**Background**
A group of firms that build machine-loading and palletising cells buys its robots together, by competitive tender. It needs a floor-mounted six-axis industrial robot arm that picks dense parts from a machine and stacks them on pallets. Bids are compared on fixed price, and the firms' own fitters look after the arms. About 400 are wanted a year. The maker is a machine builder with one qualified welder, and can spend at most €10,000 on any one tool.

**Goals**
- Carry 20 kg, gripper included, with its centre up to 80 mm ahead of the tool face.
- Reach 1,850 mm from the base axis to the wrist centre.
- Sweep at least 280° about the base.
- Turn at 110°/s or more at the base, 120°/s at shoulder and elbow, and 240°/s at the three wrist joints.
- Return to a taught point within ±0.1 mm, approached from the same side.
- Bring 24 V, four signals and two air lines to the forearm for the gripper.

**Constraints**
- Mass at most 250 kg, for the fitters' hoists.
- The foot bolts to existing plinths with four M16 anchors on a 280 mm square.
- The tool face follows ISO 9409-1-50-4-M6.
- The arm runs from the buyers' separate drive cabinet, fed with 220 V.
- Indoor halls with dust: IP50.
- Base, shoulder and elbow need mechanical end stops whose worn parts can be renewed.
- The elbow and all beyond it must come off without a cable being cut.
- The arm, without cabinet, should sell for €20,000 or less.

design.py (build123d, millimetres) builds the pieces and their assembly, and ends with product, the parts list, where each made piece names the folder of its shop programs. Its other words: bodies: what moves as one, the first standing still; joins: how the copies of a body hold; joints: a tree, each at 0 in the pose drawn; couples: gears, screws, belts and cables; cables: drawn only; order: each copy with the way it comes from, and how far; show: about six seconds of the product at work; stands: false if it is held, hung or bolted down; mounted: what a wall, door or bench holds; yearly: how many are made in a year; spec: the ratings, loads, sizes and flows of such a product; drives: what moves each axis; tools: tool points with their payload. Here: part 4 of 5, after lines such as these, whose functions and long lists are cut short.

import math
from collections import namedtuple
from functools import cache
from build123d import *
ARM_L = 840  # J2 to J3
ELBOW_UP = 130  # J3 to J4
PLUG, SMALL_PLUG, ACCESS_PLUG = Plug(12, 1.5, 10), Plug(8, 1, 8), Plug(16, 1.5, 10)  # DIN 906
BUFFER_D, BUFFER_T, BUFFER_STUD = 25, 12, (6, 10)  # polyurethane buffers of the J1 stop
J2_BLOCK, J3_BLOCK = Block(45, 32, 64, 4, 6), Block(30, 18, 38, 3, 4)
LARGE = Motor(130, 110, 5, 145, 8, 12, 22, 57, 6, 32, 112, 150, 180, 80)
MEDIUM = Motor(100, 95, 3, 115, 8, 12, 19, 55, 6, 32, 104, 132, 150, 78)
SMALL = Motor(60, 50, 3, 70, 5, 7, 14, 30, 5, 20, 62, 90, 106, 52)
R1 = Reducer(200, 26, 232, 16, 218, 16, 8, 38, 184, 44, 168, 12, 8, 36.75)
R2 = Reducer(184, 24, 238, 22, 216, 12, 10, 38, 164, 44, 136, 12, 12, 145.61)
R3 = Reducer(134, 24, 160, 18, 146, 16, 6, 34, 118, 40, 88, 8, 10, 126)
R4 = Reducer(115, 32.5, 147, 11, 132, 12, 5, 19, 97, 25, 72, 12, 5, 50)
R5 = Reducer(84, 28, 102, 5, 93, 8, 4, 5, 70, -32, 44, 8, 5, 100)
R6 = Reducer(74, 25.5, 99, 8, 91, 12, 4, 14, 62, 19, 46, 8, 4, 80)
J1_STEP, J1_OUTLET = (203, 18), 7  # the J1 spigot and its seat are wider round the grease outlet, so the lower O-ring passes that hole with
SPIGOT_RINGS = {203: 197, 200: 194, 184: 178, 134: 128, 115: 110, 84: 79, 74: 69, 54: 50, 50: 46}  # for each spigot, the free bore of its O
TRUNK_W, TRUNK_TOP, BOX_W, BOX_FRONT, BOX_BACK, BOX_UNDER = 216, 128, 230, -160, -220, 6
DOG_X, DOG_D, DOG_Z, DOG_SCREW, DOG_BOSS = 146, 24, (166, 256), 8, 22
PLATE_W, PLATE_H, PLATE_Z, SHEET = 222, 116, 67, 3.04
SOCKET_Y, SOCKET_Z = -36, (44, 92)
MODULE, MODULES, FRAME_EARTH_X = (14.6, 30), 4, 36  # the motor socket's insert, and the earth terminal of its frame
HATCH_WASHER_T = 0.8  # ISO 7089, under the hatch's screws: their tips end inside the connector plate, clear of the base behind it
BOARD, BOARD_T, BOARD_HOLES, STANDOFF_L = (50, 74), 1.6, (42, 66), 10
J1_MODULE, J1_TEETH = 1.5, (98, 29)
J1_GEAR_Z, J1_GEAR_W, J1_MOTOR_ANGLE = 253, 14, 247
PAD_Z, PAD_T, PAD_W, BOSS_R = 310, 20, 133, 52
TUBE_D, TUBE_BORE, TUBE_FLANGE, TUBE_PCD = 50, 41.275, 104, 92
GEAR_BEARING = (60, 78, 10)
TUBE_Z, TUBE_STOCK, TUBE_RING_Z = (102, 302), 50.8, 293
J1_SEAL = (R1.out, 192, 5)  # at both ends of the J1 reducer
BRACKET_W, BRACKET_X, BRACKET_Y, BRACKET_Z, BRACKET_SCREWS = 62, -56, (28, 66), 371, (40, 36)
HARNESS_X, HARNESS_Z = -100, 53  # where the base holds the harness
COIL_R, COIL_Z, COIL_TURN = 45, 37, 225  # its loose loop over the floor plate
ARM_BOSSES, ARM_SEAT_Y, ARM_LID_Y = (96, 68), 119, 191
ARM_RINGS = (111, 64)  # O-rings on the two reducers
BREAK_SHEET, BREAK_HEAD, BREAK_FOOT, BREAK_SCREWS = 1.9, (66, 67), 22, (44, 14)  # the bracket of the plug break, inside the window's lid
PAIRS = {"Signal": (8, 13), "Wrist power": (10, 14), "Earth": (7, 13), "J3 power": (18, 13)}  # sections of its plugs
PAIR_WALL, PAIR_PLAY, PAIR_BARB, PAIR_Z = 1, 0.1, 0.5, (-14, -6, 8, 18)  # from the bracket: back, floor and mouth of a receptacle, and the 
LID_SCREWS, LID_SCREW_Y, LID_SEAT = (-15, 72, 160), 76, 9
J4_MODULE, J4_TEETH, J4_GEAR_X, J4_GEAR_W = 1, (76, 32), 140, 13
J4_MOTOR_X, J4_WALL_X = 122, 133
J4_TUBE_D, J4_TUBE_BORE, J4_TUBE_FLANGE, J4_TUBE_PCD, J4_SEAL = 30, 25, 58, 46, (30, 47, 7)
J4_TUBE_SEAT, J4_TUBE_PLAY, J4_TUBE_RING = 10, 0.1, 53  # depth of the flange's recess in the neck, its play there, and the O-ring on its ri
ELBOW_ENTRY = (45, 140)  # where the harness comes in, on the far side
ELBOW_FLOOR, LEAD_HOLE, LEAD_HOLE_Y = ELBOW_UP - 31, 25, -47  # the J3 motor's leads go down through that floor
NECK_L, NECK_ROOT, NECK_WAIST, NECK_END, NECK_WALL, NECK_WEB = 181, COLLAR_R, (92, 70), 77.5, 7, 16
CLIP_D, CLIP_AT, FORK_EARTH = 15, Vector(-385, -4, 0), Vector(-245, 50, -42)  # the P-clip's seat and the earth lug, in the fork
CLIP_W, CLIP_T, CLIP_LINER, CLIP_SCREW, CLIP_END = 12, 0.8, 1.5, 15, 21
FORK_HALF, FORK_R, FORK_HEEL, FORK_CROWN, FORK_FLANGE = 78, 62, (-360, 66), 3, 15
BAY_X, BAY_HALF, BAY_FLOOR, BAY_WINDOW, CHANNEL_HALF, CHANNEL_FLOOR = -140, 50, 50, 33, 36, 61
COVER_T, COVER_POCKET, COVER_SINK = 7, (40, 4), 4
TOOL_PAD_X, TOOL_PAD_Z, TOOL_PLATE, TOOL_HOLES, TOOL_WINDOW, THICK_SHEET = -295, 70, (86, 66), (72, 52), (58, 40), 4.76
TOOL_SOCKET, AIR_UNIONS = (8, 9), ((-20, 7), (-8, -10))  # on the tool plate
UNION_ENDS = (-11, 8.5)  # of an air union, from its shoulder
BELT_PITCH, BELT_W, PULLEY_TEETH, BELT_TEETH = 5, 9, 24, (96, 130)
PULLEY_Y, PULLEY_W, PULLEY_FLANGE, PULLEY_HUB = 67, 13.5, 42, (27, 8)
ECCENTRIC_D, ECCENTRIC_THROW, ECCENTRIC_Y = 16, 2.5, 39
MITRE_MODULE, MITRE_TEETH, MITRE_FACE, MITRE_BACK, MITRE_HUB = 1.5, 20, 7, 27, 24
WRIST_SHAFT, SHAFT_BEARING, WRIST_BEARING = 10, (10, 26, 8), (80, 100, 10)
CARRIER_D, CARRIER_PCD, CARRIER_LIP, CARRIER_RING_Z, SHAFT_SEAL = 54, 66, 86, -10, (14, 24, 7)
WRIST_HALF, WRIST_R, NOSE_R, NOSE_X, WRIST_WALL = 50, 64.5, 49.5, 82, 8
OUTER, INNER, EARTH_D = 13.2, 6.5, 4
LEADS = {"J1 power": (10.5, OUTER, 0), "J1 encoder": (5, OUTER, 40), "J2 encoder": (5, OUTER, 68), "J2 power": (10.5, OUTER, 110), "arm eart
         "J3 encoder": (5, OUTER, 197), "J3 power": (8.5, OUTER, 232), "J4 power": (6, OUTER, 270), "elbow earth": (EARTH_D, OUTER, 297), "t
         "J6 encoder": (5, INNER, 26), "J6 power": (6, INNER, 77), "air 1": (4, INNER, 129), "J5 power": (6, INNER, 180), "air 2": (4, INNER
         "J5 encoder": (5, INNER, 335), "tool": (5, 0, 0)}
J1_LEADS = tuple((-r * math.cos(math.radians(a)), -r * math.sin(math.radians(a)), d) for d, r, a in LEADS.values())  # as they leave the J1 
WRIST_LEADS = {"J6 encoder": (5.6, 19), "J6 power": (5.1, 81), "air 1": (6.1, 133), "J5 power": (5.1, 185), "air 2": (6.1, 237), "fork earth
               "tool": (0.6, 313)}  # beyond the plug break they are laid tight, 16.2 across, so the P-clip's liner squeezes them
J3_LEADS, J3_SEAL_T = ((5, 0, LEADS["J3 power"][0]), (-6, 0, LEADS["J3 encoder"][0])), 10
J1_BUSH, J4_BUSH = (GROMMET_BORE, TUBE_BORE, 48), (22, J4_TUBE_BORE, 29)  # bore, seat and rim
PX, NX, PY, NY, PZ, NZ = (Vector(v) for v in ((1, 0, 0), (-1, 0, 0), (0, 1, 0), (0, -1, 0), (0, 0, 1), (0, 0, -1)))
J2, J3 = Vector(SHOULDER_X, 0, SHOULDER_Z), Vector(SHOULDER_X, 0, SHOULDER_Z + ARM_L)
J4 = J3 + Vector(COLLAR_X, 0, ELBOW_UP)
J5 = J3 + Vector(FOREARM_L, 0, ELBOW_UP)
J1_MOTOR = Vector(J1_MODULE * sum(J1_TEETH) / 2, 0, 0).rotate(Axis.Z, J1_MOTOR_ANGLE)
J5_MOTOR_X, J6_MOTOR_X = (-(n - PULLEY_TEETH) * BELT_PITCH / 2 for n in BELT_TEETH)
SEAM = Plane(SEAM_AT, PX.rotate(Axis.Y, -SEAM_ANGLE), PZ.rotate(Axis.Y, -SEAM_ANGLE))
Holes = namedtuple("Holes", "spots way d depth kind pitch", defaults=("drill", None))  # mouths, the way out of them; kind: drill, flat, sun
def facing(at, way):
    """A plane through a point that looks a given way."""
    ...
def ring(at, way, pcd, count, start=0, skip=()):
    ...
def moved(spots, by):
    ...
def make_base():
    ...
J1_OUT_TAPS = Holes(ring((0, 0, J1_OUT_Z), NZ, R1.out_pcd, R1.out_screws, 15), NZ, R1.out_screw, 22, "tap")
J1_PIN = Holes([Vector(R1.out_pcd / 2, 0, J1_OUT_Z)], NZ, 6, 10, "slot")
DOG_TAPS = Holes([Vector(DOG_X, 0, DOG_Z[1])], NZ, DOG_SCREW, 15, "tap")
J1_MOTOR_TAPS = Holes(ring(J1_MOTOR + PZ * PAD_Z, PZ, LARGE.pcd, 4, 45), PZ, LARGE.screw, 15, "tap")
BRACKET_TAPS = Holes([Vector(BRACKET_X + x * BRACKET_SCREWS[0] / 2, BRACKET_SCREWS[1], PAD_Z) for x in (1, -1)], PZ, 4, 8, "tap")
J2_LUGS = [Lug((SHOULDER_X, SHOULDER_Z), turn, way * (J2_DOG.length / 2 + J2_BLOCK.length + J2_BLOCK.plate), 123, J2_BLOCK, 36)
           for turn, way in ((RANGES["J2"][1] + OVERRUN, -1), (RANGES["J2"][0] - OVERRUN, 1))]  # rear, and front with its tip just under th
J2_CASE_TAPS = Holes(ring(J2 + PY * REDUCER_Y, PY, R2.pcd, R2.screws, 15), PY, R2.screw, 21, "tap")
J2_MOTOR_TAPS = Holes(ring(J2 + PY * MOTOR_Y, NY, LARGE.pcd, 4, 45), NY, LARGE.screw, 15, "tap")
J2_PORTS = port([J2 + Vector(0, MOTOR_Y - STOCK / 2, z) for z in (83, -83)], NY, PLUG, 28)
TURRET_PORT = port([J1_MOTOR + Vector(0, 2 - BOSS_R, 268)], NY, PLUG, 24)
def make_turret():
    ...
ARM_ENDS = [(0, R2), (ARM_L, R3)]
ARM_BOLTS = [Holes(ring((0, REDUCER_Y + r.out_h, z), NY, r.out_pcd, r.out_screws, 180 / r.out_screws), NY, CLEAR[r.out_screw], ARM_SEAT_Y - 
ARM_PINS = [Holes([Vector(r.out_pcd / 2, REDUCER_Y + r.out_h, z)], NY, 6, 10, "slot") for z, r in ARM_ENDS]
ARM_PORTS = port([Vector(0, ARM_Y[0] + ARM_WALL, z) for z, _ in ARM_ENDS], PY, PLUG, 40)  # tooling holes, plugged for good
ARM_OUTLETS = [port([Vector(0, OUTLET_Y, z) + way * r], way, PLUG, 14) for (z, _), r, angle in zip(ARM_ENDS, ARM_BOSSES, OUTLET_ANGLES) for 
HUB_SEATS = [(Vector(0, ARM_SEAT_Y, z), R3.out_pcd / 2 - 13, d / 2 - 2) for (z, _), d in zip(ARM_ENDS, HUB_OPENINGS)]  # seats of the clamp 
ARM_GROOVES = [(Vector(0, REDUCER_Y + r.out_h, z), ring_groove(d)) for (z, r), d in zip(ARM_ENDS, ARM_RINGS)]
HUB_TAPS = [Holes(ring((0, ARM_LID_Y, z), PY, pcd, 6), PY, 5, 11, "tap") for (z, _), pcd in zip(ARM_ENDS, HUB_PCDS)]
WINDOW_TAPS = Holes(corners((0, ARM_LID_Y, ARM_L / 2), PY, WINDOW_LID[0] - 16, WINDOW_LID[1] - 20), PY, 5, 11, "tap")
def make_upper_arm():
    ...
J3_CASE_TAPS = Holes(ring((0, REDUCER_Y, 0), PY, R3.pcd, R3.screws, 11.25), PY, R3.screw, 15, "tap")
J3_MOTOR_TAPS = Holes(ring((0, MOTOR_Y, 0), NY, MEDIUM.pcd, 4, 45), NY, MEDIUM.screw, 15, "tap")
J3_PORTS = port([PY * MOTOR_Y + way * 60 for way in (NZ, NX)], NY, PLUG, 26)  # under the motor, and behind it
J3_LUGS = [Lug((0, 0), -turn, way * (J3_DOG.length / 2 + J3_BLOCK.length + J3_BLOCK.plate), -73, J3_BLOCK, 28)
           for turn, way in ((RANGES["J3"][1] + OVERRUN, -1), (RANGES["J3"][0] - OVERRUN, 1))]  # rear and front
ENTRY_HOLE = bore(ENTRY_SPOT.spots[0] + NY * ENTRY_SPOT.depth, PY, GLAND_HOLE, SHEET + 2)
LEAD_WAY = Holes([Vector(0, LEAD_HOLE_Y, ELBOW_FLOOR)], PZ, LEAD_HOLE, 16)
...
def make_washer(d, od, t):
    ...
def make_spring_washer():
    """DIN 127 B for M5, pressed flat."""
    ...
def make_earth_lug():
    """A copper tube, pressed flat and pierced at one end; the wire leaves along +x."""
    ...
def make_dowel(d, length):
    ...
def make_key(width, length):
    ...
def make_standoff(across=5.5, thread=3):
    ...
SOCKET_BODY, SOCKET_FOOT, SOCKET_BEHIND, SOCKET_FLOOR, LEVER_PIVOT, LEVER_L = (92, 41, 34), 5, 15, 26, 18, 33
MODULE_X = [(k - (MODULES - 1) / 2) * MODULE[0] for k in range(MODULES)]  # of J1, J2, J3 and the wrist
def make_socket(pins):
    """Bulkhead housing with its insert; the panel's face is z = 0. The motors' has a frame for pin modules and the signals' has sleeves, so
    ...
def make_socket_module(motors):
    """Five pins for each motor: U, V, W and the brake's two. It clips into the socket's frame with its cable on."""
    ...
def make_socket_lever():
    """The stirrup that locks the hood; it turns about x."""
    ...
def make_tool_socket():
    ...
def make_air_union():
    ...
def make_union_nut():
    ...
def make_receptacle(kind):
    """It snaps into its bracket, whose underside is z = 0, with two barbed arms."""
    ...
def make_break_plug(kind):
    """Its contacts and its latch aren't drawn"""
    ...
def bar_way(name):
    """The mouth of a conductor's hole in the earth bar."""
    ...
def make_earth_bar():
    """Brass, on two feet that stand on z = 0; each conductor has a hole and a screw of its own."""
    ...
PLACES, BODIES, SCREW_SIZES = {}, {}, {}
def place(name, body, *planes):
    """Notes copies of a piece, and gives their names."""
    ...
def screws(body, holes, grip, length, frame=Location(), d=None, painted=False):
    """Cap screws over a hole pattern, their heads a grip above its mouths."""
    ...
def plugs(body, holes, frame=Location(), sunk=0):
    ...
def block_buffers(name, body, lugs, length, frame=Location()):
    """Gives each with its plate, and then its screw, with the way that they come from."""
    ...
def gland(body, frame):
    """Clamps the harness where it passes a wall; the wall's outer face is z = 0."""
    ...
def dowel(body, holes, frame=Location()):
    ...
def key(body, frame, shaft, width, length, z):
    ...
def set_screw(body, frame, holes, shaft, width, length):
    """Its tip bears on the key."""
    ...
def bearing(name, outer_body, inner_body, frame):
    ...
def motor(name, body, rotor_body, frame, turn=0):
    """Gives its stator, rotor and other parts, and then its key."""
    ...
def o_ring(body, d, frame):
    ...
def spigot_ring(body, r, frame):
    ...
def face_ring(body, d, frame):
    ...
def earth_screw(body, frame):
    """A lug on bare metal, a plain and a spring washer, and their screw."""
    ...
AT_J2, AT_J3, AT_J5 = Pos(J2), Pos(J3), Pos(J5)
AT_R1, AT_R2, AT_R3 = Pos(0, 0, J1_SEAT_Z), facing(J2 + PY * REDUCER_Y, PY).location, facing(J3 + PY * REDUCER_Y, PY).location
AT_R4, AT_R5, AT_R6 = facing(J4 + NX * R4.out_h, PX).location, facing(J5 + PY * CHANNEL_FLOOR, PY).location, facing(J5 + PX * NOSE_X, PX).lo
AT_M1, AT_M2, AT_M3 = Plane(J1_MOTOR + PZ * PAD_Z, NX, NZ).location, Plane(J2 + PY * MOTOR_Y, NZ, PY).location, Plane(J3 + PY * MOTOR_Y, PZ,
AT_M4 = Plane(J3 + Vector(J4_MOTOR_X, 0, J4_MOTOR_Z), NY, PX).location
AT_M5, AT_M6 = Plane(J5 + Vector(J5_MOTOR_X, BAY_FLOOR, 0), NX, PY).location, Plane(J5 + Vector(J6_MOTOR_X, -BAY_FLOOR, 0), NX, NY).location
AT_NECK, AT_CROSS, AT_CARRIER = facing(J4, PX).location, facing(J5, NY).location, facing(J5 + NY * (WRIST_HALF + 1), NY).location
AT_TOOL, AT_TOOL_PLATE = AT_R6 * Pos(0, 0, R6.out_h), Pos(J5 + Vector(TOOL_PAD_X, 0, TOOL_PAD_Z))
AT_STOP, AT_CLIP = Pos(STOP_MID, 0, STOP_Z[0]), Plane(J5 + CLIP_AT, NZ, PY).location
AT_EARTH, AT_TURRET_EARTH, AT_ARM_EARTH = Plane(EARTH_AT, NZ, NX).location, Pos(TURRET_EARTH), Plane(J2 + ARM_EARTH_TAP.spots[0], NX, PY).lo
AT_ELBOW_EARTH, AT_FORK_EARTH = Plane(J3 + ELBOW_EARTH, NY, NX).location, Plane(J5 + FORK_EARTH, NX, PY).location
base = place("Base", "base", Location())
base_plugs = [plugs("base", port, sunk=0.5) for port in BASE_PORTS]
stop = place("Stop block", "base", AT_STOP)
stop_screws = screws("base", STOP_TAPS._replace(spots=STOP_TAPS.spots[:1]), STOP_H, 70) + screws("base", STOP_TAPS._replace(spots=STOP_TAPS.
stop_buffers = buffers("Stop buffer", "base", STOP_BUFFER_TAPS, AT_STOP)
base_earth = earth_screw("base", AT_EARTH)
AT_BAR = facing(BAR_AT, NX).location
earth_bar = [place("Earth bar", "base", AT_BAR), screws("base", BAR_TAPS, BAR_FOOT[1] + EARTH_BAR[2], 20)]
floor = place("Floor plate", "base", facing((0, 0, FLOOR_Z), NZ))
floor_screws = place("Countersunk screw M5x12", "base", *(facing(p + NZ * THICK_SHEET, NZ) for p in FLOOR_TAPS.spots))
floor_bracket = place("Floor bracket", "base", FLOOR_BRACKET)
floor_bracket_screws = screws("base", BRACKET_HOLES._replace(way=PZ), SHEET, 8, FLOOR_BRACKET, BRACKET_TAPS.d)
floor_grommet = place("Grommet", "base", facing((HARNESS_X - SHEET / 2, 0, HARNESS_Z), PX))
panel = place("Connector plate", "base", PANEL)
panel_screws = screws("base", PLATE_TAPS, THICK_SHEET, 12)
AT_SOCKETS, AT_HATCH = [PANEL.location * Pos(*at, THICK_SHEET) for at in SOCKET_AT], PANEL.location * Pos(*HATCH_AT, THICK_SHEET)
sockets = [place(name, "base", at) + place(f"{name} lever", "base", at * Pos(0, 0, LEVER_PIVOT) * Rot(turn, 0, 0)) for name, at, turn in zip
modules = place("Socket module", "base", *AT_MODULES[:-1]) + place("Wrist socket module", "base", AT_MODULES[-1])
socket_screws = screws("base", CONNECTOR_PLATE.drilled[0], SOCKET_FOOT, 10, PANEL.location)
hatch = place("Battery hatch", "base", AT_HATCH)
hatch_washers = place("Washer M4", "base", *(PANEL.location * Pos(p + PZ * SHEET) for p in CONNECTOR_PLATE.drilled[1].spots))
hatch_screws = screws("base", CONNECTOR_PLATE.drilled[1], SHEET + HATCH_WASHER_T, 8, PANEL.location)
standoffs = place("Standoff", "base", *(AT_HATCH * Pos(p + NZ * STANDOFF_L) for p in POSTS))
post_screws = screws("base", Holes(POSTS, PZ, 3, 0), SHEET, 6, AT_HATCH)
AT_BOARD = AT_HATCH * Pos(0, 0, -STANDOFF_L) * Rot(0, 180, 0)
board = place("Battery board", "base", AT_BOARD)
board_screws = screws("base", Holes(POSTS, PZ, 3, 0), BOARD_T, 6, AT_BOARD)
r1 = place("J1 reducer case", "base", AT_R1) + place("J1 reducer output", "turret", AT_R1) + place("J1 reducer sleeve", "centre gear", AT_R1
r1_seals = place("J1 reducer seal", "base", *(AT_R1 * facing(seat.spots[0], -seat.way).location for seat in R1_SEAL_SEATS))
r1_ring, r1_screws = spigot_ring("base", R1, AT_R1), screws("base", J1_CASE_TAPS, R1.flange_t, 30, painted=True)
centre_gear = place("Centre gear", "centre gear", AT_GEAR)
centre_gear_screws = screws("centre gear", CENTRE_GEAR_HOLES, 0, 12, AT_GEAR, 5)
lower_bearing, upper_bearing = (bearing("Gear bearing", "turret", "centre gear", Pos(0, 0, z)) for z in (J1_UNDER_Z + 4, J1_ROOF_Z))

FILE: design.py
j1_tube, tube_flange = (place(name, "turret", Pos(0, 0, TUBE_Z[0])) for name in ("J1 cable tube", "J1 tube flange"))
tube_ring, tube_screws = o_ring("turret", SPIGOT_RINGS[TUBE_D], Pos(0, 0, TUBE_RING_Z)), screws("turret", R1_TUBE_TAPS, 6, 16, AT_R1)
j1_bush, j1_lead_seal = place("J1 tube bush", "turret", facing((0, 0, TUBE_Z[0]), NZ)), place("J1 lead seal", "turret", Pos(0, 0, TUBE_Z[1]))
turret = place("Turret", "turret", Location())
turret_earth, j2_buffers = earth_screw("turret", AT_TURRET_EARTH), block_buffers("Large stop buffer", "turret", J2_LUGS, 16)
j1_dowel, turret_screws = dowel("turret", J1_PIN), screws("turret", J1_OUT_TAPS, R1.out_h + R1.spigot_l, 90)
dog = place("Stop dog", "turret", facing((DOG_X, 0, DOG_Z[1]), NZ))
dog_screws = screws("turret", DOG_TAPS, DOG_GRIP, 90)
turret_plug, shoulder_plugs = plugs("turret", TURRET_PORT), plugs("turret", J2_PORTS)
J1_PHASE = J1_MOTOR_ANGLE + 180 + 180 / J1_TEETH[1]  # a gap of the pinion faces a tooth of the gear
AT_P1 = Pos(J1_MOTOR + PZ * (J1_GEAR_Z - 1)) * Rot(0, 0, J1_PHASE)
m1, m1_key = motor("Large motor", "turret", "J1 rotor", AT_M1, 180 - J1_PHASE)
p1, p1_washer = place("J1 pinion", "J1 rotor", AT_P1), place("Large washer M8", "J1 rotor", AT_M1 * Pos(0, 0, LARGE.shaft_l + 1))
p1_screw = screws("J1 rotor", shaft_tap(LARGE), 4, 20, AT_M1)
m1_ring, m1_screws = face_ring("turret", LARGE.pilot + 1, AT_M1), screws("turret", J1_MOTOR_TAPS, LARGE.flange, 25)
bracket = place("Turret bracket", "turret", Pos(BRACKET_X, 0, PAD_Z))
bracket_screws = screws("turret", BRACKET_TAPS, SHEET, 8)
bracket_grommet = place("Grommet", "turret", facing((BRACKET_X, BRACKET_Y[1] - SHEET, BRACKET_Z), PY))

# J2: coaxial motor and cycloidal reducer
r2 = place("J2 reducer case", "turret", AT_R2) + place("J2 reducer output", "upper arm", AT_R2)
r2_ring, r2_screws = spigot_ring("turret", R2, AT_R2), screws("turret", J2_CASE_TAPS, R2.flange_t, 40)
m2, m2_key = motor("Large motor", "turret", "J2 rotor", AT_M2)
p2, p2_screw = place("J2 input gear", "J2 rotor", AT_M2), screws("J2 rotor", shaft_tap(LARGE), INPUT_WEB, 35, AT_M2)
m2_ring, m2_screws = face_ring("turret", LARGE.pilot + 1, AT_M2), screws("turret", J2_MOTOR_TAPS, LARGE.flange, 25)

# Upper arm
arm = place("Upper arm", "upper arm", AT_J2)
arm_plugs, arm_outlets = plugs("upper arm", ARM_PORTS, AT_J2), [(plugs("upper arm", holes, AT_J2, 1), holes.way) for holes in ARM_OUTLETS]
clamp_rings = [place(name, "upper arm", facing(J2 + at, PY)) for name, (at, _, _) in zip(("Shoulder clamp ring", "Elbow clamp ring"), HUB_SEATS)]
arm_rings = [c for (at, _), d in zip(ARM_GROOVES, ARM_RINGS) for c in face_ring("upper arm", d, facing(J2 + at, NY).location)]
arm_earth = earth_screw("upper arm", AT_ARM_EARTH)
arm_dowels = [dowel("upper arm", pin, AT_J2) for pin in ARM_PINS]
arm_screws = [screws("upper arm", Holes(moved(h.spots, PY * (ARM_SEAT_Y - h.spots[0].Y)), PY, r.out_screw, 0), THICK_SHEET, 60, AT_J2) for h, (_, r) in zip(ARM_BOLTS, ARM_ENDS)]
AT_LIDS = [facing(J2 + Vector(0, ARM_LID_Y, z), PY) for z in (0, ARM_L, ARM_L / 2)]
lids = [place(name, "upper arm", at)[0] for name, at in zip(("Shoulder hub lid", "Elbow hub lid", "Arm window lid"), AT_LIDS)]
lid_screws = [c for taps in (*HUB_TAPS, WINDOW_TAPS) for c in screws("upper arm", taps, SHEET, 12, AT_J2)]
lid_glands = [gland("upper arm", at.offset(SHEET).location) for at in AT_LIDS[:2]]
AT_BREAK = facing(AT_LIDS[2].origin, NY).location
plug_bracket, plug_bracket_screws = place("Plug bracket", "upper arm", AT_BREAK), screws("upper arm", BREAK_HOLES._replace(way=PZ), BREAK_SHEET, 6, AT_BREAK, 4)
BREAK_SPOTS = [(kind, leads, AT_BREAK.position + Vector(x, -height, 0)) for kind, leads, x, height in BREAK]
receptacles, break_plugs = ([place(f"{kind} {half}", "upper arm", Pos(at))[0] for kind, _, at in BREAK_SPOTS if kind in PAIRS] for half in ("receptacle", "plug"))
break_unions = place("Air union", "upper arm", *(Pos(at + PZ * BREAK_SHEET) for kind, _, at in BREAK_SPOTS if kind == "Air"))
union_nuts = place("Union nut", "upper arm", *(facing(at, NZ) for kind, _, at in BREAK_SPOTS if kind == "Air"))

# J3: coaxial motor and cycloidal reducer, both on the elbow
elbow = place("Elbow housing", "elbow", AT_J3)
r3 = place("J3 reducer case", "elbow", AT_R3) + place("J3 reducer output", "upper arm", AT_R3)
r3_ring, r3_screws = spigot_ring("elbow", R3, AT_R3), screws("elbow", J3_CASE_TAPS, R3.flange_t, 30, AT_J3)
m3, m3_key = motor("Medium motor", "elbow", "J3 rotor", AT_M3)
p3, p3_screw = place("J3 input gear", "J3 rotor", AT_M3), screws("J3 rotor", shaft_tap(MEDIUM), INPUT_WEB, 30, AT_M3)
m3_screws, elbow_plugs = screws("elbow", J3_MOTOR_TAPS, MEDIUM.flange, 25, AT_J3), plugs("elbow", J3_PORTS, AT_J3)
elbow_gland, j3_lead_seal = gland("elbow", facing(J3 + ENTRY_HOLE.spots[0], PY).location), place("J3 lead seal", "elbow", Pos(J3 + LEAD_WAY.spots[0] + NZ * J3_SEAL_T))
elbow_earth, j3_buffers = earth_screw("elbow", AT_ELBOW_EARTH), block_buffers("Small stop buffer", "elbow", J3_LUGS, 12, AT_J3)
elbow_cover = place("Elbow cover", "elbow", AT_J3 * SEAM.location)
elbow_cover_screws = screws("elbow", LID_TAPS, LID_SEAT, 20, AT_J3, painted=True)

# J4: spur pair and hollow strain wave unit
AT_G4 = facing(J3 + Vector(J4_GEAR_X, 0, ELBOW_UP), PX).location
J4_PHASE = 180 / J4_TEETH[1]
AT_P4 = AT_M4 * Rot(0, 0, J4_PHASE) * Pos(0, 0, SMALL.shaft_l + 1) * Rot(180, 0, 0)
r4 = place("J4 reducer housing", "elbow", AT_R4) + place("J4 reducer output", "forearm", AT_R4) + place("J4 reducer input", "J4 gear", AT_R4)
r4_ring, r4_screws = spigot_ring("elbow", R4, AT_R4), screws("elbow", J4_CASE_TAPS, R4.flange_t, 20, AT_J3)
g4, g4_screws = place("J4 gear", "J4 gear", AT_G4), screws("J4 gear", J4_GEAR_HOLES, 0, 10, AT_G4, 4)
m4, m4_key = motor("Small motor", "elbow", "J4 rotor", AT_M4, J4_PHASE)
p4, p4_screw = place("J4 pinion", "J4 rotor", AT_P4), set_screw("J4 rotor", AT_P4, pinion_set_screw(J4_PINION), SMALL.shaft, SMALL.key, 4)
m4_screws, j4_plugs = screws("elbow", J4_MOTOR_TAPS, SMALL.flange, 16, AT_J3), [(plugs("elbow", holes, AT_J3), holes.way) for holes in J4_PORTS]
j4_seal = place("Lip seal", "elbow", facing(J3 + Vector(J4_WALL_X - J4_SEAL[2], 0, ELBOW_UP), PX))

# Forearm
neck, fork = place("Forearm neck", "forearm", AT_NECK), place("Forearm fork", "forearm", AT_J5)
AT_J4_TUBE = AT_NECK * facing((0, 0, J4_TUBE_SEAT), NZ).location
j4_tube, j4_bushes = place("J4 cable tube", "forearm", AT_J4_TUBE), place("J4 tube bush", "forearm", AT_J4_TUBE * Rot(180, 0, 0), AT_J4_TUBE * Pos(0, 0, J4_TUBE_L))
j4_tube_ring, j4_tube_screws = face_ring("forearm", J4_TUBE_RING, facing(J4, NX).location), screws("forearm", J4_TUBE_TAPS, NECK_WEB - J4_TUBE_SEAT, 10, AT_J4_TUBE)
j4_dowel, neck_dowel = dowel("forearm", NECK_BACK_PIN, AT_NECK), dowel("forearm", NECK_PIN, AT_NECK)
neck_screws = screws("forearm", NECK_SPOTS, -NECK_SPOTS.depth, 25, AT_NECK, R4.out_screw)
fork_screws, access_plugs = screws("forearm", NECK_TAPS, FORK_FLANGE, 30, AT_NECK), plugs("forearm", FORK_ACCESS, AT_J5)  # 16 kN on each screw
fork_earth, clip = earth_screw("forearm", AT_FORK_EARTH), place("Clip band", "forearm", AT_CLIP) + place("Clip liner", "forearm", AT_CLIP)
clip_washer, clip_screw = place("Washer M5", "forearm", AT_CLIP * Pos(CLIP_SCREW, 0, 2 * CLIP_T)), screws("forearm", CLIP_TAP, 2 * CLIP_T + 1, 12, AT_J5)
AT_COVERS = [facing(J5 + way * FORK_HALF, way) for way in (PY, NY)]
covers = place("Side cover", "forearm", *AT_COVERS)
cover_screws = [screws("forearm", taps, COVER_T - COVER_SINK, 10, AT_J5, painted=True) + screws("forearm", bolts, COVER_T, 20, AT_J5, painted=True) for taps, bolts in zip(COVER_TAPS, COVER_BOLT_TAPS)]
tool_plate = place("Tool plate", "forearm", AT_TOOL_PLATE)
tool_plate_screws = screws("forearm", TOOL_PLATE_TAPS, THICK_SHEET, 12, AT_J5)
tool_socket = place("Tool socket", "forearm", AT_TOOL_PLATE * Pos(*TOOL_SOCKET, THICK_SHEET))
tool_socket_screws = screws("forearm", SERVICE_PLATE.drilled[0], 2, 6, AT_TOOL_PLATE)
unions = place("Air union", "forearm", *(AT_TOOL_PLATE * Pos(*at, THICK_SHEET) for at in AIR_UNIONS))

# J5 and J6: a motor and a belt behind each side cover
BeltDrive = namedtuple("BeltDrive", "motor key plate screws pulley set_screw eccentric washers clamps driven driven_key washer end_screw belt")


def belt_drive(joint, frame, driven_body, way, taps, pivot):
    rotor, axis, pulley = f"{joint} rotor", facing(J5, way).location, frame * Pos(0, 0, PULLEY_Y - BAY_FLOOR)
    return BeltDrive(*motor("Small motor", "forearm", rotor, frame), place("Motor plate", "forearm", frame),
                     screws("forearm", Holes(ring((0, 0, 0), NZ, SMALL.pcd, 4, 45), NZ, SMALL.screw, 0), SMALL.flange, 12, frame),
                     place("Motor pulley", rotor, pulley), set_screw(rotor, pulley, MOTOR_PULLEY_TAP, SMALL.shaft, SMALL.key, 4),
                     place("Belt eccentric", "forearm", frame * Pos(0, ECCENTRIC_Y) * Rot(0, 0, 90)),
                     place("Washer M5", "forearm", *(facing(J5 + p + way * t, way) for holes, t in ((taps, THICK_SHEET), (pivot, SHEET)) for p in holes.spots)),
                     screws("forearm", taps, THICK_SHEET + 1, 16, AT_J5) + screws("forearm", pivot, SHEET + 1, 16, AT_J5),
                     place("Wrist pulley", driven_body, axis * Pos(0, 0, PULLEY_Y)), key(driven_body, axis, WRIST_SHAFT, 3, *PULLEY_KEY),
                     place("Large washer M4", driven_body, axis * Pos(0, 0, SHAFT_END + 0.5)), screws(driven_body, SHAFT_TAP, 1.5, 10, axis),
                     place(f"{joint} belt", "forearm", Plane(J5 + way * (PULLEY_Y + (PULLEY_W - BELT_W) / 2), NX, way)))


b5, b6 = belt_drive("J5", AT_M5, "J5 input", PY, MOTOR_PLATE_TAPS[0], ECCENTRIC_TAPS[0]), belt_drive("J6", AT_M6, "cross shaft", NY, MOTOR_PLATE_TAPS[1], ECCENTRIC_TAPS[1])

# Wrist: J5 unit on the left, support bearing and mitre gears on the right, J6 unit in the nose
wrist, wrist_plugs = place("Wrist body", "wrist", AT_J5), [(plugs("wrist", holes, AT_J5, 0.5), holes.way) for holes in WRIST_PORTS]
r5 = place("J5 reducer housing", "forearm", AT_R5) + place("J5 reducer output", "wrist", AT_R5) + place("J5 reducer input", "J5 input", AT_R5)
r5_ring, r5_screws = spigot_ring("forearm", R5, AT_R5), screws("forearm", J5_CASE_TAPS, R5.flange_t, 12, AT_J5)
j5_dowel, wrist_screws = dowel("wrist", J5_PIN, AT_J5), screws("wrist", Holes(J5_BOLTS.spots, NY, R5.out_screw, 0), WRIST_WALL, 16, AT_J5)
carrier, carrier_screws = place("Bearing carrier", "wrist", AT_CARRIER), screws("wrist", CARRIER_HOLES, 0, 16, AT_CARRIER, 4)
support = bearing("Wrist bearing", "forearm", "wrist", AT_CARRIER)
carrier_ring, shaft_seal = o_ring("wrist", SPIGOT_RINGS[CARRIER_D], AT_CARRIER * Pos(0, 0, CARRIER_RING_Z)), place("Cross shaft seal", "wrist", AT_CARRIER * facing((0, 0, SEAL_FLOOR), NZ).location)
inner_bearing, outer_bearing = (bearing("Shaft bearing", "wrist", "cross shaft", AT_CARRIER * Pos(0, 0, z)) for z in (CARRIER_IN, CARRIER_OUT - SHAFT_BEARING[2]))
cross_shaft, spacer = place("Cross shaft", "cross shaft", AT_CROSS), place("Bearing spacer", "cross shaft", AT_CARRIER * Pos(0, 0, CARRIER_IN + SHAFT_BEARING[2]))
MITRE_PHASE = Rot(0, 0, 180 / MITRE_TEETH)
mitres = [(place("Mitre gear", body, at), key(body, at, WRIST_SHAFT, 3, *GEAR_KEY), set_screw(body, at, MITRE_TAP, WRIST_SHAFT, 3, 5))
          for body, at in (("cross shaft", AT_CROSS), ("J6 input", facing(J5, PX).location * MITRE_PHASE))]
r6 = place("J6 reducer housing", "wrist", AT_R6) + place("J6 reducer output", "flange", AT_R6) + place("J6 reducer input", "J6 input", AT_R6 * MITRE_PHASE)
r6_ring, r6_screws = spigot_ring("wrist", R6, AT_R6), screws("wrist", J6_CASE_TAPS, R6.flange_t, 16, AT_J5, painted=True)
flange = place("Tool flange", "flange", AT_TOOL)
j6_dowel, flange_screws = dowel("flange", TOOL_BACK_PIN, AT_TOOL), screws("flange", TOOL_BOLTS, 0, 20, AT_TOOL, R6.out_screw)


def copies(name, piece):
    return [at * piece for at in PLACES[name]]


if __name__ == "__main__":
    assembly = Compound(children=[
        *copies("Base", make_base()),  # Base
        *copies("Screw plug", make_set_screw(PLUG.d, PLUG.length)),  # Screw plug
        *copies("Small screw plug", make_set_screw(SMALL_PLUG.d, SMALL_PLUG.length)),  # Small screw plug
        *copies("Access plug", make_set_screw(ACCESS_PLUG.d, ACCESS_PLUG.length)),  # Access plug
        *copies("Stop block", make_stop_block()),  # Stop block
        *copies("Stop buffer", make_buffer(BUFFER_D)),  # Stop buffer
        *copies("Large stop buffer", make_block_buffer(J2_BLOCK)),  # Large stop buffer
        *copies("Large stop buffer plate", make_buffer_plate(J2_BLOCK)),  # Large stop buffer plate
        *copies("Small stop buffer", make_block_buffer(J3_BLOCK)),  # Small stop buffer
        *copies("Small stop buffer plate", make_buffer_plate(J3_BLOCK)),  # Small stop buffer plate
        *copies("Earth lug", make_earth_lug()),  # Earth lug
        *copies("Earth bar", make_earth_bar()),  # Earth bar
        *copies("Floor plate", make_floor_plate()),  # Floor plate
        *copies("Floor bracket", make_floor_bracket()),  # Floor bracket
        *copies("Grommet", make_grommet()),  # Grommet
        *copies("Cable gland", make_cable_gland()),  # Cable gland
        *copies("Gland nut", make_gland_nut()),  # Gland nut
        *copies("Connector plate", make_connector_plate()),  # Connector plate
        *copies("Socket", make_socket(True)),  # Socket
        *copies("Socket lever", make_socket_lever()),  # Socket lever
        *copies("Socket module", make_socket_module(1)),  # Socket module
        *copies("Wrist socket module", make_socket_module(3)),  # Wrist socket module
        *copies("Signal socket", make_socket(False)),  # Signal socket
        *copies("Signal socket lever", make_socket_lever()),  # Signal socket lever
        *copies("Battery hatch", make_battery_hatch()),  # Battery hatch
        *copies("Standoff", make_standoff()),  # Standoff
        *copies("Battery board", make_battery_board()),  # Battery board
        *copies("J1 reducer case", make_cycloidal_case(R1)),  # J1 reducer case
        *copies("J1 reducer output", make_cycloidal_output(R1)),  # J1 reducer output
        *copies("J1 reducer sleeve", make_centre_sleeve()),  # J1 reducer sleeve
        *copies("J1 reducer seal", make_lip_seal(J1_SEAL)),  # J1 reducer seal
        *copies("Centre gear", make_centre_gear()),  # Centre gear
        *copies("Gear bearing outer ring", make_bearing_ring(GEAR_BEARING, True)),  # Gear bearing outer ring
        *copies("Gear bearing inner ring", make_bearing_ring(GEAR_BEARING, False)),  # Gear bearing inner ring
        *copies("J1 cable tube", make_j1_cable_tube()),  # J1 cable tube
        *copies("J1 tube flange", make_j1_tube_flange()),  # J1 tube flange
        *copies("J1 tube bush", make_tube_bush(*J1_BUSH)),  # J1 tube bush
        *copies("J1 lead seal", make_lead_seal(TUBE_D, PAD_Z - TUBE_Z[1], J1_LEADS)),  # J1 lead seal
        *copies("Turret", make_turret()),  # Turret
        *copies("Stop dog", make_stop_dog()),  # Stop dog
        *copies("Large motor stator", make_motor_stator(LARGE)),  # Large motor stator
        *copies("Large motor rotor", make_motor_rotor(LARGE)),  # Large motor rotor
        *copies("Large motor brake", make_motor_brake(LARGE)),  # Large motor brake
        *copies("Large motor encoder", make_motor_encoder(LARGE)),  # Large motor encoder
        *copies("Large motor power plug", make_power_plug(LARGE)),  # Large motor power plug
        *copies("Large motor encoder plug", make_encoder_plug(LARGE)),  # Large motor encoder plug
        *copies("J1 pinion", make_j1_pinion()),  # J1 pinion
        *copies("Turret bracket", make_turret_bracket()),  # Turret bracket
        *copies("J2 reducer case", make_cycloidal_case(R2)),  # J2 reducer case
        *copies("J2 reducer output", make_cycloidal_output(R2)),  # J2 reducer output
        *copies("J2 input gear", make_input_gear(LARGE)),  # J2 input gear
        *copies("Upper arm", make_upper_arm()),  # Upper arm
        *copies("Shoulder clamp ring", make_shoulder_clamp_ring()),  # Shoulder clamp ring
        *copies("Elbow clamp ring", make_elbow_clamp_ring()),  # Elbow clamp ring
        *copies("Shoulder hub lid", make_shoulder_hub_lid()),  # Shoulder hub lid
        *copies("Elbow hub lid", make_elbow_hub_lid()),  # Elbow hub lid
        *copies("Arm window lid", make_arm_window_lid()),  # Arm window lid
        *copies("Plug bracket", make_plug_bracket()),  # Plug bracket
        *copies("Signal receptacle", make_receptacle("Signal")),  # Signal receptacle
        *copies("Signal plug", make_break_plug("Signal")),  # Signal plug
        *copies("Wrist power receptacle", make_receptacle("Wrist power")),  # Wrist power receptacle
        *copies("Wrist power plug", make_break_plug("Wrist power")),  # Wrist power plug
        *copies("Earth receptacle", make_receptacle("Earth")),  # Earth receptacle
        *copies("Earth plug", make_break_plug("Earth")),  # Earth plug
        *copies("J3 power receptacle", make_receptacle("J3 power")),  # J3 power receptacle
        *copies("J3 power plug", make_break_plug("J3 power")),  # J3 power plug
        *copies("Union nut", make_union_nut()),  # Union nut
        *copies("Elbow housing", make_elbow_housing()),  # Elbow housing
        *copies("J3 lead seal", make_lead_seal(LEAD_HOLE, J3_SEAL_T, J3_LEADS)),  # J3 lead seal
        *copies("J3 reducer case", make_cycloidal_case(R3)),  # J3 reducer case
        *copies("J3 reducer output", make_cycloidal_output(R3)),  # J3 reducer output
        *copies("Medium motor stator", make_motor_stator(MEDIUM)),  # Medium motor stator
        *copies("Medium motor rotor", make_motor_rotor(MEDIUM)),  # Medium motor rotor
        *copies("Medium motor brake", make_motor_brake(MEDIUM)),  # Medium motor brake
        *copies("Medium motor encoder", make_motor_encoder(MEDIUM)),  # Medium motor encoder
        *copies("Medium motor power plug", make_power_plug(MEDIUM)),  # Medium motor power plug
        *copies("Medium motor encoder plug", make_encoder_plug(MEDIUM)),  # Medium motor encoder plug
        *copies("J3 input gear", make_input_gear(MEDIUM)),  # J3 input gear
        *copies("Elbow cover", make_elbow_cover()),  # Elbow cover
        *copies("J4 reducer housing", make_strain_wave_housing(R4)),  # J4 reducer housing
        *copies("J4 reducer output", make_strain_wave_output(R4)),  # J4 reducer output
        *copies("J4 reducer input", make_strain_wave_input(R4)),  # J4 reducer input
        *copies("J4 gear", make_j4_gear()),  # J4 gear
        *copies("Small motor stator", make_motor_stator(SMALL)),  # Small motor stator
        *copies("Small motor rotor", make_motor_rotor(SMALL)),  # Small motor rotor
        *copies("Small motor brake", make_motor_brake(SMALL)),  # Small motor brake
        *copies("Small motor encoder", make_motor_encoder(SMALL)),  # Small motor encoder
        *copies("Small motor power plug", make_power_plug(SMALL)),  # Small motor power plug
        *copies("Small motor encoder plug", make_encoder_plug(SMALL)),  # Small motor encoder plug
        *copies("J4 pinion", make_j4_pinion()),  # J4 pinion
        *copies("Lip seal", make_lip_seal(J4_SEAL)),  # Lip seal
        *copies("Forearm neck", make_forearm_neck()),  # Forearm neck
        *copies("Forearm fork", make_forearm_fork()),  # Forearm fork
        *copies("J4 cable tube", make_j4_cable_tube()),  # J4 cable tube
        *copies("J4 tube bush", make_tube_bush(*J4_BUSH)),  # J4 tube bush
        *copies("Clip band", make_clip_band()),  # Clip band
        *copies("Clip liner", make_clip_liner()),  # Clip liner
        *copies("Side cover", make_side_cover()),  # Side cover
        *copies("Tool plate", make_tool_plate()),  # Tool plate
        *copies("Tool socket", make_tool_socket()),  # Tool socket
        *copies("Air union", make_air_union()),  # Air union
        *copies("Motor plate", make_motor_plate()),  # Motor plate
        *copies("Belt eccentric", make_belt_eccentric()),  # Belt eccentric
        *copies("Motor pulley", make_pulley(SMALL.shaft, SMALL.key)),  # Motor pulley
        *copies("Wrist pulley", make_pulley(WRIST_SHAFT, 3)),  # Wrist pulley
        *copies("J5 belt", make_belt(BELT_TEETH[0])),  # J5 belt
        *copies("J6 belt", make_belt(BELT_TEETH[1])),  # J6 belt
        *copies("Wrist body", make_wrist_body()),  # Wrist body
        *copies("J5 reducer housing", make_strain_wave_housing(R5)),  # J5 reducer housing
        *copies("J5 reducer output", make_strain_wave_output(R5)),  # J5 reducer output
        *copies("J5 reducer input", make_strain_wave_input(R5)),  # J5 reducer input
        *copies("Bearing carrier", make_bearing_carrier()),  # Bearing carrier
        *copies("Wrist bearing outer ring", make_bearing_ring(WRIST_BEARING, True)),  # Wrist bearing outer ring
        *copies("Wrist bearing inner ring", make_bearing_ring(WRIST_BEARING, False)),  # Wrist bearing inner ring
        *copies("Shaft bearing outer ring", make_bearing_ring(SHAFT_BEARING, True)),  # Shaft bearing outer ring
        *copies("Shaft bearing inner ring", make_bearing_ring(SHAFT_BEARING, False)),  # Shaft bearing inner ring
        *copies("Cross shaft", make_cross_shaft()),  # Cross shaft
        *copies("Cross shaft seal", make_lip_seal(SHAFT_SEAL)),  # Cross shaft seal
        *copies("Bearing spacer", make_bearing_spacer()),  # Bearing spacer
        *copies("Mitre gear", make_mitre_gear()),  # Mitre gear
        *copies("J6 reducer housing", make_strain_wave_housing(R6)),  # J6 reducer housing
        *copies("J6 reducer output", make_strain_wave_output(R6)),  # J6 reducer output
        *copies("J6 reducer input", make_strain_wave_input(R6)),  # J6 reducer input
        *copies("Tool flange", make_tool_flange()),  # Tool flange
        *copies("Countersunk screw M5x12", make_countersunk_screw(5, 12)),  # Countersunk screw M5x12
        *copies("Dowel 4x10", make_dowel(4, 10)),  # Dowel 4x10
        *copies("Dowel 6x16", make_dowel(6, 16)),  # Dowel 6x16
        *copies("Key 3x8", make_key(3, 8)),  # Key 3x8
        *copies("Key 3x10", make_key(3, 10)),  # Key 3x10
        *copies("Key 5x20", make_key(5, 20)),  # Key 5x20
        *copies("Key 6x32", make_key(6, 32)),  # Key 6x32
        *copies("Large washer M4", make_washer(4.3, 12, 1)),  # Large washer M4
        *copies("Large washer M8", make_washer(9, 28, 3)),  # Large washer M8
        *copies("O-ring 46x2", make_spigot_ring(TUBE_D)),  # O-ring 46x2
        *copies("O-ring 50x2", make_spigot_ring(CARRIER_D)),  # O-ring 50x2
        *copies("O-ring 53x2", make_o_ring(53)),  # O-ring 53x2
        *copies("O-ring 64x2", make_o_ring(64)),  # O-ring 64x2
        *copies("O-ring 69x2", make_spigot_ring(R6.spigot)),  # O-ring 69x2
        *copies("O-ring 79x2", make_spigot_ring(R5.spigot)),  # O-ring 79x2
        *copies("O-ring 110x2", make_spigot_ring(R4.spigot)),  # O-ring 110x2
        *copies("O-ring 111x2", make_o_ring(111)),  # O-ring 111x2
        *copies("O-ring 128x2", make_spigot_ring(R3.spigot)),  # O-ring 128x2
        *copies("O-ring 178x2", make_spigot_ring(R2.spigot)),  # O-ring 178x2
        *copies("O-ring 194x2", make_spigot_ring(R1.spigot)),  # O-ring 194x2
        *copies("O-ring 197x2", make_spigot_ring(J1_STEP[0])),  # O-ring 197x2
        *copies("Painted screw M4x10", make_screw(4, 10)),  # Painted screw M4x10
        *copies("Painted screw M4x16", make_screw(4, 16)),  # Painted screw M4x16
        *copies("Painted screw M5x20", make_screw(5, 20)),  # Painted screw M5x20
        *copies("Painted screw M6x20", make_screw(6, 20)),  # Painted screw M6x20
        *copies("Painted screw M8x30", make_screw(8, 30)),  # Painted screw M8x30
        *copies("Screw M3x6", make_screw(3, 6)),  # Screw M3x6
        *copies("Screw M4x6", make_screw(4, 6)),  # Screw M4x6
        *copies("Screw M4x8", make_screw(4, 8)),  # Screw M4x8
        *copies("Screw M4x10", make_screw(4, 10)),  # Screw M4x10
        *copies("Screw M4x12", make_screw(4, 12)),  # Screw M4x12
        *copies("Screw M4x16", make_screw(4, 16)),  # Screw M4x16
        *copies("Screw M4x20", make_screw(4, 20)),  # Screw M4x20
        *copies("Screw M5x10", make_screw(5, 10)),  # Screw M5x10
        *copies("Screw M5x12", make_screw(5, 12)),  # Screw M5x12
        *copies("Screw M5x16", make_screw(5, 16)),  # Screw M5x16
        *copies("Screw M5x20", make_screw(5, 20)),  # Screw M5x20
        *copies("Screw M5x25", make_screw(5, 25)),  # Screw M5x25
        *copies("Screw M6x16", make_screw(6, 16)),  # Screw M6x16
        *copies("Screw M6x30", make_screw(6, 30)),  # Screw M6x30
        *copies("Screw M8x20", make_screw(8, 20)),  # Screw M8x20
        *copies("Screw M8x25", make_screw(8, 25)),  # Screw M8x25
        *copies("Screw M8x30", make_screw(8, 30)),  # Screw M8x30
        *copies("Screw M8x35", make_screw(8, 35)),  # Screw M8x35
        *copies("Screw M8x90", make_screw(8, 90)),  # Screw M8x90
        *copies("Screw M10x40", make_screw(10, 40)),  # Screw M10x40
        *copies("Screw M10x60", make_screw(10, 60)),  # Screw M10x60
        *copies("Screw M10x70", make_screw(10, 70)),  # Screw M10x70
        *copies("Screw M12x60", make_screw(12, 60)),  # Screw M12x60
        *copies("Set screw M4x4", make_set_screw(4, 4)),  # Set screw M4x4
        *copies("Set screw M4x5", make_set_screw(4, 5)),  # Set screw M4x5
        *copies("Spring washer M5", make_spring_washer()),  # Spring washer M5
        *copies("Washer M4", make_washer(4.3, 9, HATCH_WASHER_T)),  # Washer M4
        *copies("Washer M5", make_washer(5.3, 10, 1)),  # Washer M5
    ])

# ==== The harness
# Supply, all from the cabinet through the two sockets; the cabinet has the mains switch, the fuses and the residual current breaker:
#   motor rail: 310 V DC link, six drives in the cabinet; 36 A peak for J1 and J2, 21 A for J3, 8 A for J4 to J6; upper socket, one power cable to each motor
#     (U, V, W and earth: 4 x 2.5 mm2 for J1 and J2, 4 x 1.5 mm2 for J3, 4 x 0.5 mm2 for J4 to J6; cores for 90 C)
#   brake rail: 24 V DC, 4 A, one relay output of each drive; two more cores of that motor's power cable; the brakes close without current
#   encoder rail: 5 V DC, 1.2 A, with RS-485 to each drive; lower socket, one encoder cable to each motor
#   backup rail: two 3.6 V cells on the battery board, each with its diode, and a fuse; 0.3 mA, through the lower socket into the encoder cables
#   tool rail: 24 V DC, 2 A, and four signals of the cabinet's I/O board; lower socket to the tool socket; two air lines from its pneumatic module, 7 bar
#   earth: one 4 mm2 feed from the upper socket's frame to the earth bar in the base, where every conductor has a terminal of its own (EN 60204-1):
#     the six motors' earth cores, which part from their cables behind the socket, and a 4 mm2 lead each to a lug on bare metal of base, turret, upper arm, elbow and fork
#   stop: the two channels of the cabinet's stop button and gate switch cut all six drives and the brake rail
# The bundle is tied to both brackets, and clamped by the J1 lead seal, three glands and the P-clip in the fork. Its leads are rated for 360 degrees of twist a metre:
# J1 twists the 560 between the floor bracket and the lead seal by 160 degrees, and J4 the 520 between the elbow's gland and the P-clip by 180.
# It is made and tested on the bench in two halves, which meet at the plug break in the upper arm, and is drawn in lead by lead with a cord, plugs on:
#   lower half: the J1 and J2 power cables down through J1, their socket modules first; then the rest from the base, receptacles, encoder plugs and lugs first
#   upper half: from the motors and the tool plate back to the arm's window, small plugs first; the fork's earth lead and the air lines go the other way
# It runs in a braided sleeve, with a rubber cuff that fills each grommet and gland; sleeve, cuffs and ties aren't drawn
def point(frame, at):
    return (frame * Pos(at)).position


def heading(frame, way):
    return point(frame, way) - frame.position


ENTRY, EYE = J3 + Vector(ELBOW_ENTRY[0], 0, ELBOW_ENTRY[1]), Vector(BRACKET_X, 0, BRACKET_Z)
LID_FACE, LOOP_Y, DIP = ARM_LID_Y + SHEET, 245, 42  # the loops begin at the glands' mouths
COIL, BOW = Vector(0, COIL_R * math.sqrt(2), COIL_Z), 35
TRUNK = [("base", Vector(HARNESS_X, 0, HARNESS_Z), PX), *(("base", COIL + NX.rotate(Axis.Z, -turn) * COIL_R, PY.rotate(Axis.Z, -turn)) for turn in (0, 90, 180, COIL_TURN)),  # loop in the base
         ("base", Vector(0, 0, COIL_Z + COIL_R), PZ), ("turret", Vector(0, 0, PAD_Z), PZ),
         ("turret", EYE + PY * (BRACKET_Y[1] - 6), PY), ("turret", EYE + PY * 215, PY), ("turret", (J2 + EYE) / 2 + PY * 330, J2 - EYE),  # loop round the shoulder
         ("upper arm", J2 + PY * LOOP_Y, NY), ("upper arm", J2 + PY * LID_FACE, NY), ("upper arm", J2 + Vector(0, LID_FACE - DIP, DIP), PZ),
         *(("upper arm", J2 + Vector(BOW, LID_FACE - DIP, share * ARM_L), PZ) for share in (0.25, 0.75)),  # slack on both sides of the plug break, so that it lifts out with its lid
         ("upper arm", J3 + Vector(0, LID_FACE - DIP, -DIP), PZ), ("upper arm", J3 + PY * LID_FACE, PY), ("upper arm", J3 + PY * LOOP_Y, PY),
         ("elbow", (J3 + ENTRY) / 2 + PY * 315, ENTRY - J3), ("elbow", ENTRY + PY * LOOP_Y, NY), ("elbow", ENTRY + PY * 70, NY),  # loop over the elbow hub
         ("elbow", J3 + Vector(J4_MOTOR_X - 8, 0, ELBOW_UP), PX), ("forearm", J4 + PX * 16, PX),
         ("forearm", J4 + Vector(82, 0, 32), Vector(1, -0.6, 0)), ("forearm", J4 + Vector(142, -26, -8), Vector(1, 0.1, -0.5)),  # slack in the neck
         ("forearm", J5 + CLIP_AT + Vector(-CLIP_W / 2, CLIP_UP), PX), ("forearm", J5 + CLIP_AT + Vector(CLIP_W / 2, CLIP_UP), PX)]
TO_TURRET, TO_ARM, TO_BREAK, TO_ELBOW, TO_FORK = 7, 12, 14, 21, len(TRUNK)


def lane(count, radius, angle):
    """The first stations of one cable, at its place in the bundle."""
    across, last, out = PZ.rotate(Axis.X, angle + COIL_TURN - 90) * radius, PX, []
    for body, at, way in TRUNK[:count]:
        if last.get_angle(way) > 1:
            across = across.rotate(Axis((0, 0, 0), last.cross(way)), last.get_angle(way))
        out.append((body, at + across, last := way.normalized()))
    return out


def into(body, frame, m, which, way, reach):
    """A cable's end on a motor's power plug (0) or encoder plug (1), coming from a way in the motor's frame."""
    return body, point(frame, plug_places(m)[which] + way * reach), -heading(frame, way)


def into_lug(body, frame):
    return body, point(frame, LUG_MOUTH), -heading(frame, PX)


def from_socket(socket, x, y):
    return "base", point(AT_SOCKETS[socket], Vector(x, y, -SOCKET_BEHIND)), PX


def from_module(axis):
    """The start of a power cable; those of J4 to J6 share the last module."""
    return from_socket(1, MODULE_X[min(axis, MODULES) - 1], (axis - 5) * MODULE[1] / 3 * (axis >= MODULES))


def at_bar(name, way=NZ):
    return "base", point(AT_BAR, bar_way(name)), way


def wire(name, d, *stations):
    finish = "#7fb423 plastic" if "earth" in name else "blue plastic" if "air" in name else "black rubber"
    return {"d": d, "finish": finish, "through": [[body, list(at), list(way.normalized())] for body, at, way in stations]}


def to_bar(name, d, start):
    """From behind the motor socket, and up into its way of the earth bar."""
    body, at, way = at_bar(name, PZ)
    return wire(name, d, start, (body, at + Vector(-20, -10, -22), Vector(2, 1, 0)), (body, at, way))


def cable(name, start, count, *tail):
    """A lead along so many stations of the trunk, to its end: in one length, or in two if it passes the plug break."""
    d, *place_in_bundle = LEADS[name]
    if count < TO_BREAK:
        return [wire(name, d, start, *lane(count, *place_in_bundle), *tail)]
    kind, leads, at = next(way for way in BREAK_SPOTS if name in way[1])
    at += PY * (leads.index(name) - (len(leads) - 1) / 2) * 1.5 * d
    below, above = (("upper arm", at + PZ * z, PZ) for z in (PAIR_Z[::3] if kind in PAIRS else (BREAK_SHEET + end for end in UNION_ENDS)))
    return [wire(name, d, start, *lane(TO_BREAK, *place_in_bundle), below), wire(name, d, above, *lane(count, *WRIST_LEADS.get(name, place_in_bundle))[TO_BREAK:], *tail)]


def on(body, origin, *stations):
    return [(body, origin + Vector(at), Vector(way)) for at, way in stations]


O = Vector()
CABLES = [
    *cable("J1 power", from_module(1), TO_TURRET, *on("turret", O, ((-58, -6, 352), NX), ((-116, -14, 346), (-1, -0.3, -0.15)), ((-162, -16, 338), (-1, 0.2, 0.1)), ((-192, -10, 374), (0.1, -0.2, 1))), into("turret", AT_M1, LARGE, 0, PY, 34)),
    *cable("J1 encoder", from_socket(0, -4, 8), TO_TURRET, *on("turret", O, ((-10, -12, 362), PZ), ((-50, -14, 402), NX), ((-125, -30, 415), (-1, -0.6, 0.2)), ((-166, -72, 452), (-0.1, -0.6, 1))), into("turret", AT_M1, LARGE, 1, PX, 20)),
    *cable("J2 power", from_module(2), TO_TURRET, *on("turret", O, ((18, -13, 350), (0.45, -0.1, 1)), ((33.5, -50, 386), (0.1, -1, 0)), ((42, -88, 348), (0.3, -0.4, -1)), ((90, -102, 303), PX)), into("turret", AT_M2, LARGE, 0, PY, 34)),
    *cable("J2 encoder", from_socket(0, 6, 8), TO_TURRET, *on("turret", O, ((12, -14, 370), (0.5, 0, 1)), ((33.5, -46, 400), NY), ((42, -95, 358), (0.3, -0.5, -1)), ((135, -168, 300), (1, -0.3, 0))), into("turret", AT_M2, LARGE, 1, PX, 20)),
    *cable("J3 power", from_module(3), TO_ELBOW, *on("elbow", J3, ((14, -16, 128), (-0.3, -1, 0)), ((5, LEAD_HOLE_Y, ELBOW_FLOOR), NZ), ((5, LEAD_HOLE_Y, 86), NZ), ((12.5, -77, 56), NY)), into("elbow", AT_M3, MEDIUM, 0, PZ, 9)),
    *cable("J3 encoder", from_socket(0, -20, -8), TO_ELBOW, *on("elbow", J3, ((0, -18, 128), (-0.3, -1, 0)), ((-6, LEAD_HOLE_Y, ELBOW_FLOOR), NZ), ((-6, LEAD_HOLE_Y, 86), NZ), ((-12.5, -77, 55), NY)), into("elbow", AT_M3, MEDIUM, 1, PZ, 6)),
    *cable("J4 power", from_module(4), TO_ELBOW, *on("elbow", J3, ((48, -11, 118), NY), ((48, -36, 143), PZ)), into("elbow", AT_M4, SMALL, 0, PY, 10)),
    *cable("J4 encoder", from_socket(0, -10, -8), TO_ELBOW, *on("elbow", J3, ((24, -12, 140), NY), ((24, -35, 163), PZ)), into("elbow", AT_M4, SMALL, 1, PY, 8)),
    *cable("J5 power", from_module(5), TO_FORK, *on("forearm", J5, ((-305, -14, 39), (1, -0.3, 0)), ((-240, -24, 39), PX), ((J5_MOTOR_X - 36, -24, 15), NZ)), into("forearm", AT_M5, SMALL, 0, PY, 10)),
    *cable("J5 encoder", from_socket(0, -32, 8), TO_FORK, *on("forearm", J5, ((-305, -12, -36), (1, -0.3, 0)), ((-262, -22, -37), PX), ((-231, -25, -32), (1, -0.4, 0.7))), into("forearm", AT_M5, SMALL, 1, NY, 8)),
    *cable("J6 power", from_module(6), TO_FORK, *on("forearm", J5, ((-353, 12, -15), (1, 0.3, -1.2)), ((-324, 21, -33), (1, 0.15, 0))), into("forearm", AT_M6, SMALL, 0, PY, 10)),
    *cable("J6 encoder", from_socket(0, -22, 8), TO_FORK, *on("forearm", J5, ((-350, 20, 14), (1, 0.8, 0.7)), ((-317, 42, 27), (1, 0.4, 0))), into("forearm", AT_M6, SMALL, 1, NY, 8)),
    *cable("tool", from_socket(0, -13, 8), TO_FORK, *on("forearm", J5, ((TOOL_PAD_X + TOOL_SOCKET[0] - 24, TOOL_SOCKET[1], 38), (1, 0, 0.2)), ((TOOL_PAD_X + TOOL_SOCKET[0], TOOL_SOCKET[1], TOOL_PAD_Z + THICK_SHEET - 8), PZ))),
    *(length for name, x, (u, v) in zip(("air 1", "air 2"), (0, -30), AIR_UNIONS)
      for length in cable(name, from_socket(0, x, -8), TO_FORK, *on("forearm", J5, ((TOOL_PAD_X + u - 20, v, 38), (1, 0, 0.7)), ((TOOL_PAD_X + u, v, TOOL_PAD_Z + THICK_SHEET + UNION_ENDS[0]), PZ)))),
    to_bar("earth feed", EARTH_D, from_socket(1, FRAME_EARTH_X, 0)),
    *(to_bar(f"J{k} earth", round(LEADS[f"J{k} power"][0] / 3, 1), from_module(k)) for k in range(1, 7)),
    wire("base earth", EARTH_D, at_bar("base earth"), *on("base", point(AT_EARTH, LUG_MOUTH), ((-4, 17, -18), NY)), into_lug("base", AT_EARTH)),
    *cable("turret earth", at_bar("turret earth"), TO_TURRET, *on("turret", O, ((-28, 8, 328), NX)), into_lug("turret", AT_TURRET_EARTH)),
    *cable("arm earth", at_bar("arm earth"), TO_ARM, *on("upper arm", point(AT_ARM_EARTH, LUG_MOUTH), ((-12, 38, 30), (-0.8, -0.8, -0.8)), ((-18, 12, 7), (0.3, -0.9, -0.6))), into_lug("upper arm", AT_ARM_EARTH)),
    *cable("elbow earth", at_bar("elbow earth"), TO_ELBOW, *on("elbow", J3, ((66, 28, 114), (1, -0.8, 0)), ((98, 17, 116), (1, 0.2, 0.3))), into_lug("elbow", AT_ELBOW_EARTH)),
    *cable("fork earth", at_bar("fork earth"), TO_FORK, *on("forearm", J5, ((-345, 30, -14), (1, 0.9, -0.3)), ((-312, 54, -27), (1, 0.2, -0.55))), into_lug("forearm", AT_FORK_EARTH)),
    *({"d": 2, "finish": "red plastic", "through": [["base", list(point(AT_BOARD, Vector(0, y, BOARD_T))), list(PX)], ["base", [BOX_BACK + 50, 32, SOCKET_Z[0] + y / 4 + 12], list(NY)],
                                                     ["base", list(point(AT_SOCKETS[0], Vector(-38, y / 8, -SOCKET_BEHIND))), list(NX)]]} for y in (-33, 33)),  # a two-core lead from each plug of the battery board
]


# ==== Order of assembly
def put(names, way=None, travel=150):
    return {"put": names, "from": list(way), "travel": travel} if way else {"put": names}


def group(name, *steps):
    return {"group": name, "steps": list(steps)}


def stretched(names):
    """O-rings are stretched over their spigots."""
    return {"put": names, "in_place": "opened"}


def each(parts, travel):
    """Plugs and buffers are screwed in, each from its own side."""
    return [put(names, way, travel) for names, way in parts]


def one_by_one(parts, way, travel):
    return [put(part, way, travel) for part in parts]


def keyed(unit, shaft_key, hub, fastener, frame, along=PZ, screw_way=PX):
    """A shaft takes its key, a hub and the screw that holds it."""
    return [put(unit), put(shaft_key, heading(frame, PX), 30), put(hub, heading(frame, along), 90), put(fastener, heading(frame, screw_way), 50)]


def belt_steps(joint, b, frame, way):
    # With the motor forward in its slots, the belt is hung over its pulley and slid onto the wrist's; the eccentric draws it taut, and the screws are tightened last
    return [group(f"{joint} motor", put(b.motor), put(b.plate, way, 50), put(b.screws, -way, 130), put(b.key, NX, 30), put(b.pulley, way, 50), put(b.set_screw, NX, 40)),
            put([f"@{joint} motor"], way, 170), put(b.eccentric, way, 50), put(b.washers, way, 50), put(b.clamps, way, 60), put(b.driven, way, 40), put(b.washer, way, 30), put(b.end_screw, way, 40), stretched(b.belt)]


ORDER = [
    put(base), *one_by_one(base_earth + earth_bar, NX, 130), put(base_plugs[0], PX, 60), put(base_plugs[1], PZ, 60),
    group("stop", put(stop), *each(stop_buffers, 30)), put(["@stop"], PZ, 70), put(stop_screws, PZ, 90),
    group("J1 tube", put(j1_tube), put(tube_flange, NZ, 30), put(j1_bush, NZ, 30), stretched(tube_ring)),
    group("J1 reducer", put(r1 + r1_seals), stretched(r1_ring), put(lower_bearing, NZ, 40), put(centre_gear, PZ, 40), put(centre_gear_screws, PZ, 40), put(upper_bearing, PZ, 30),
          put(["@J1 tube"], NZ, 220), put(tube_screws, NZ, 40), put(j1_dowel, PZ, 30)),
    put(["@J1 reducer"], PZ, 100), put(r1_screws, PZ, 60),
    group("turret", put(turret), put(dog, NZ, 100), put(dog_screws, NZ, 100), put(turret_plug + shoulder_plugs, NY, 160),
          put(bracket, PZ, 280), put(bracket_screws, PZ, 280), put(bracket_grommet, PY, 20), *one_by_one(turret_earth, PZ, 280)),
    put(["@turret"], PZ, 170), put(turret_screws, NZ, 210), {"put": j1_lead_seal, "path": [[0, 0, 30], [-180, 0, 0]]},
    group("floor", put(floor), put(floor_bracket, PZ, 30), put(floor_bracket_screws, PZ, 80), put(floor_grommet, PX, 20)), put(["@floor"], NZ, 100), put(floor_screws, NZ, 30),
    group("J1 motor", *keyed(m1, m1_key, p1, p1_washer, AT_M1 * Rot(0, 0, 180 - J1_PHASE), screw_way=PZ), put(p1_screw, NZ, 40), stretched(m1_ring)),
    put(["@J1 motor"], PZ, 330), put(m1_screws, PZ, 280),
    group("J2 reducer", put(r2), stretched(r2_ring), put(arm_dowels[0], PY, 30)), put(["@J2 reducer"], PY, 170), put(r2_screws, PY, 160), *each(j2_buffers, 90),
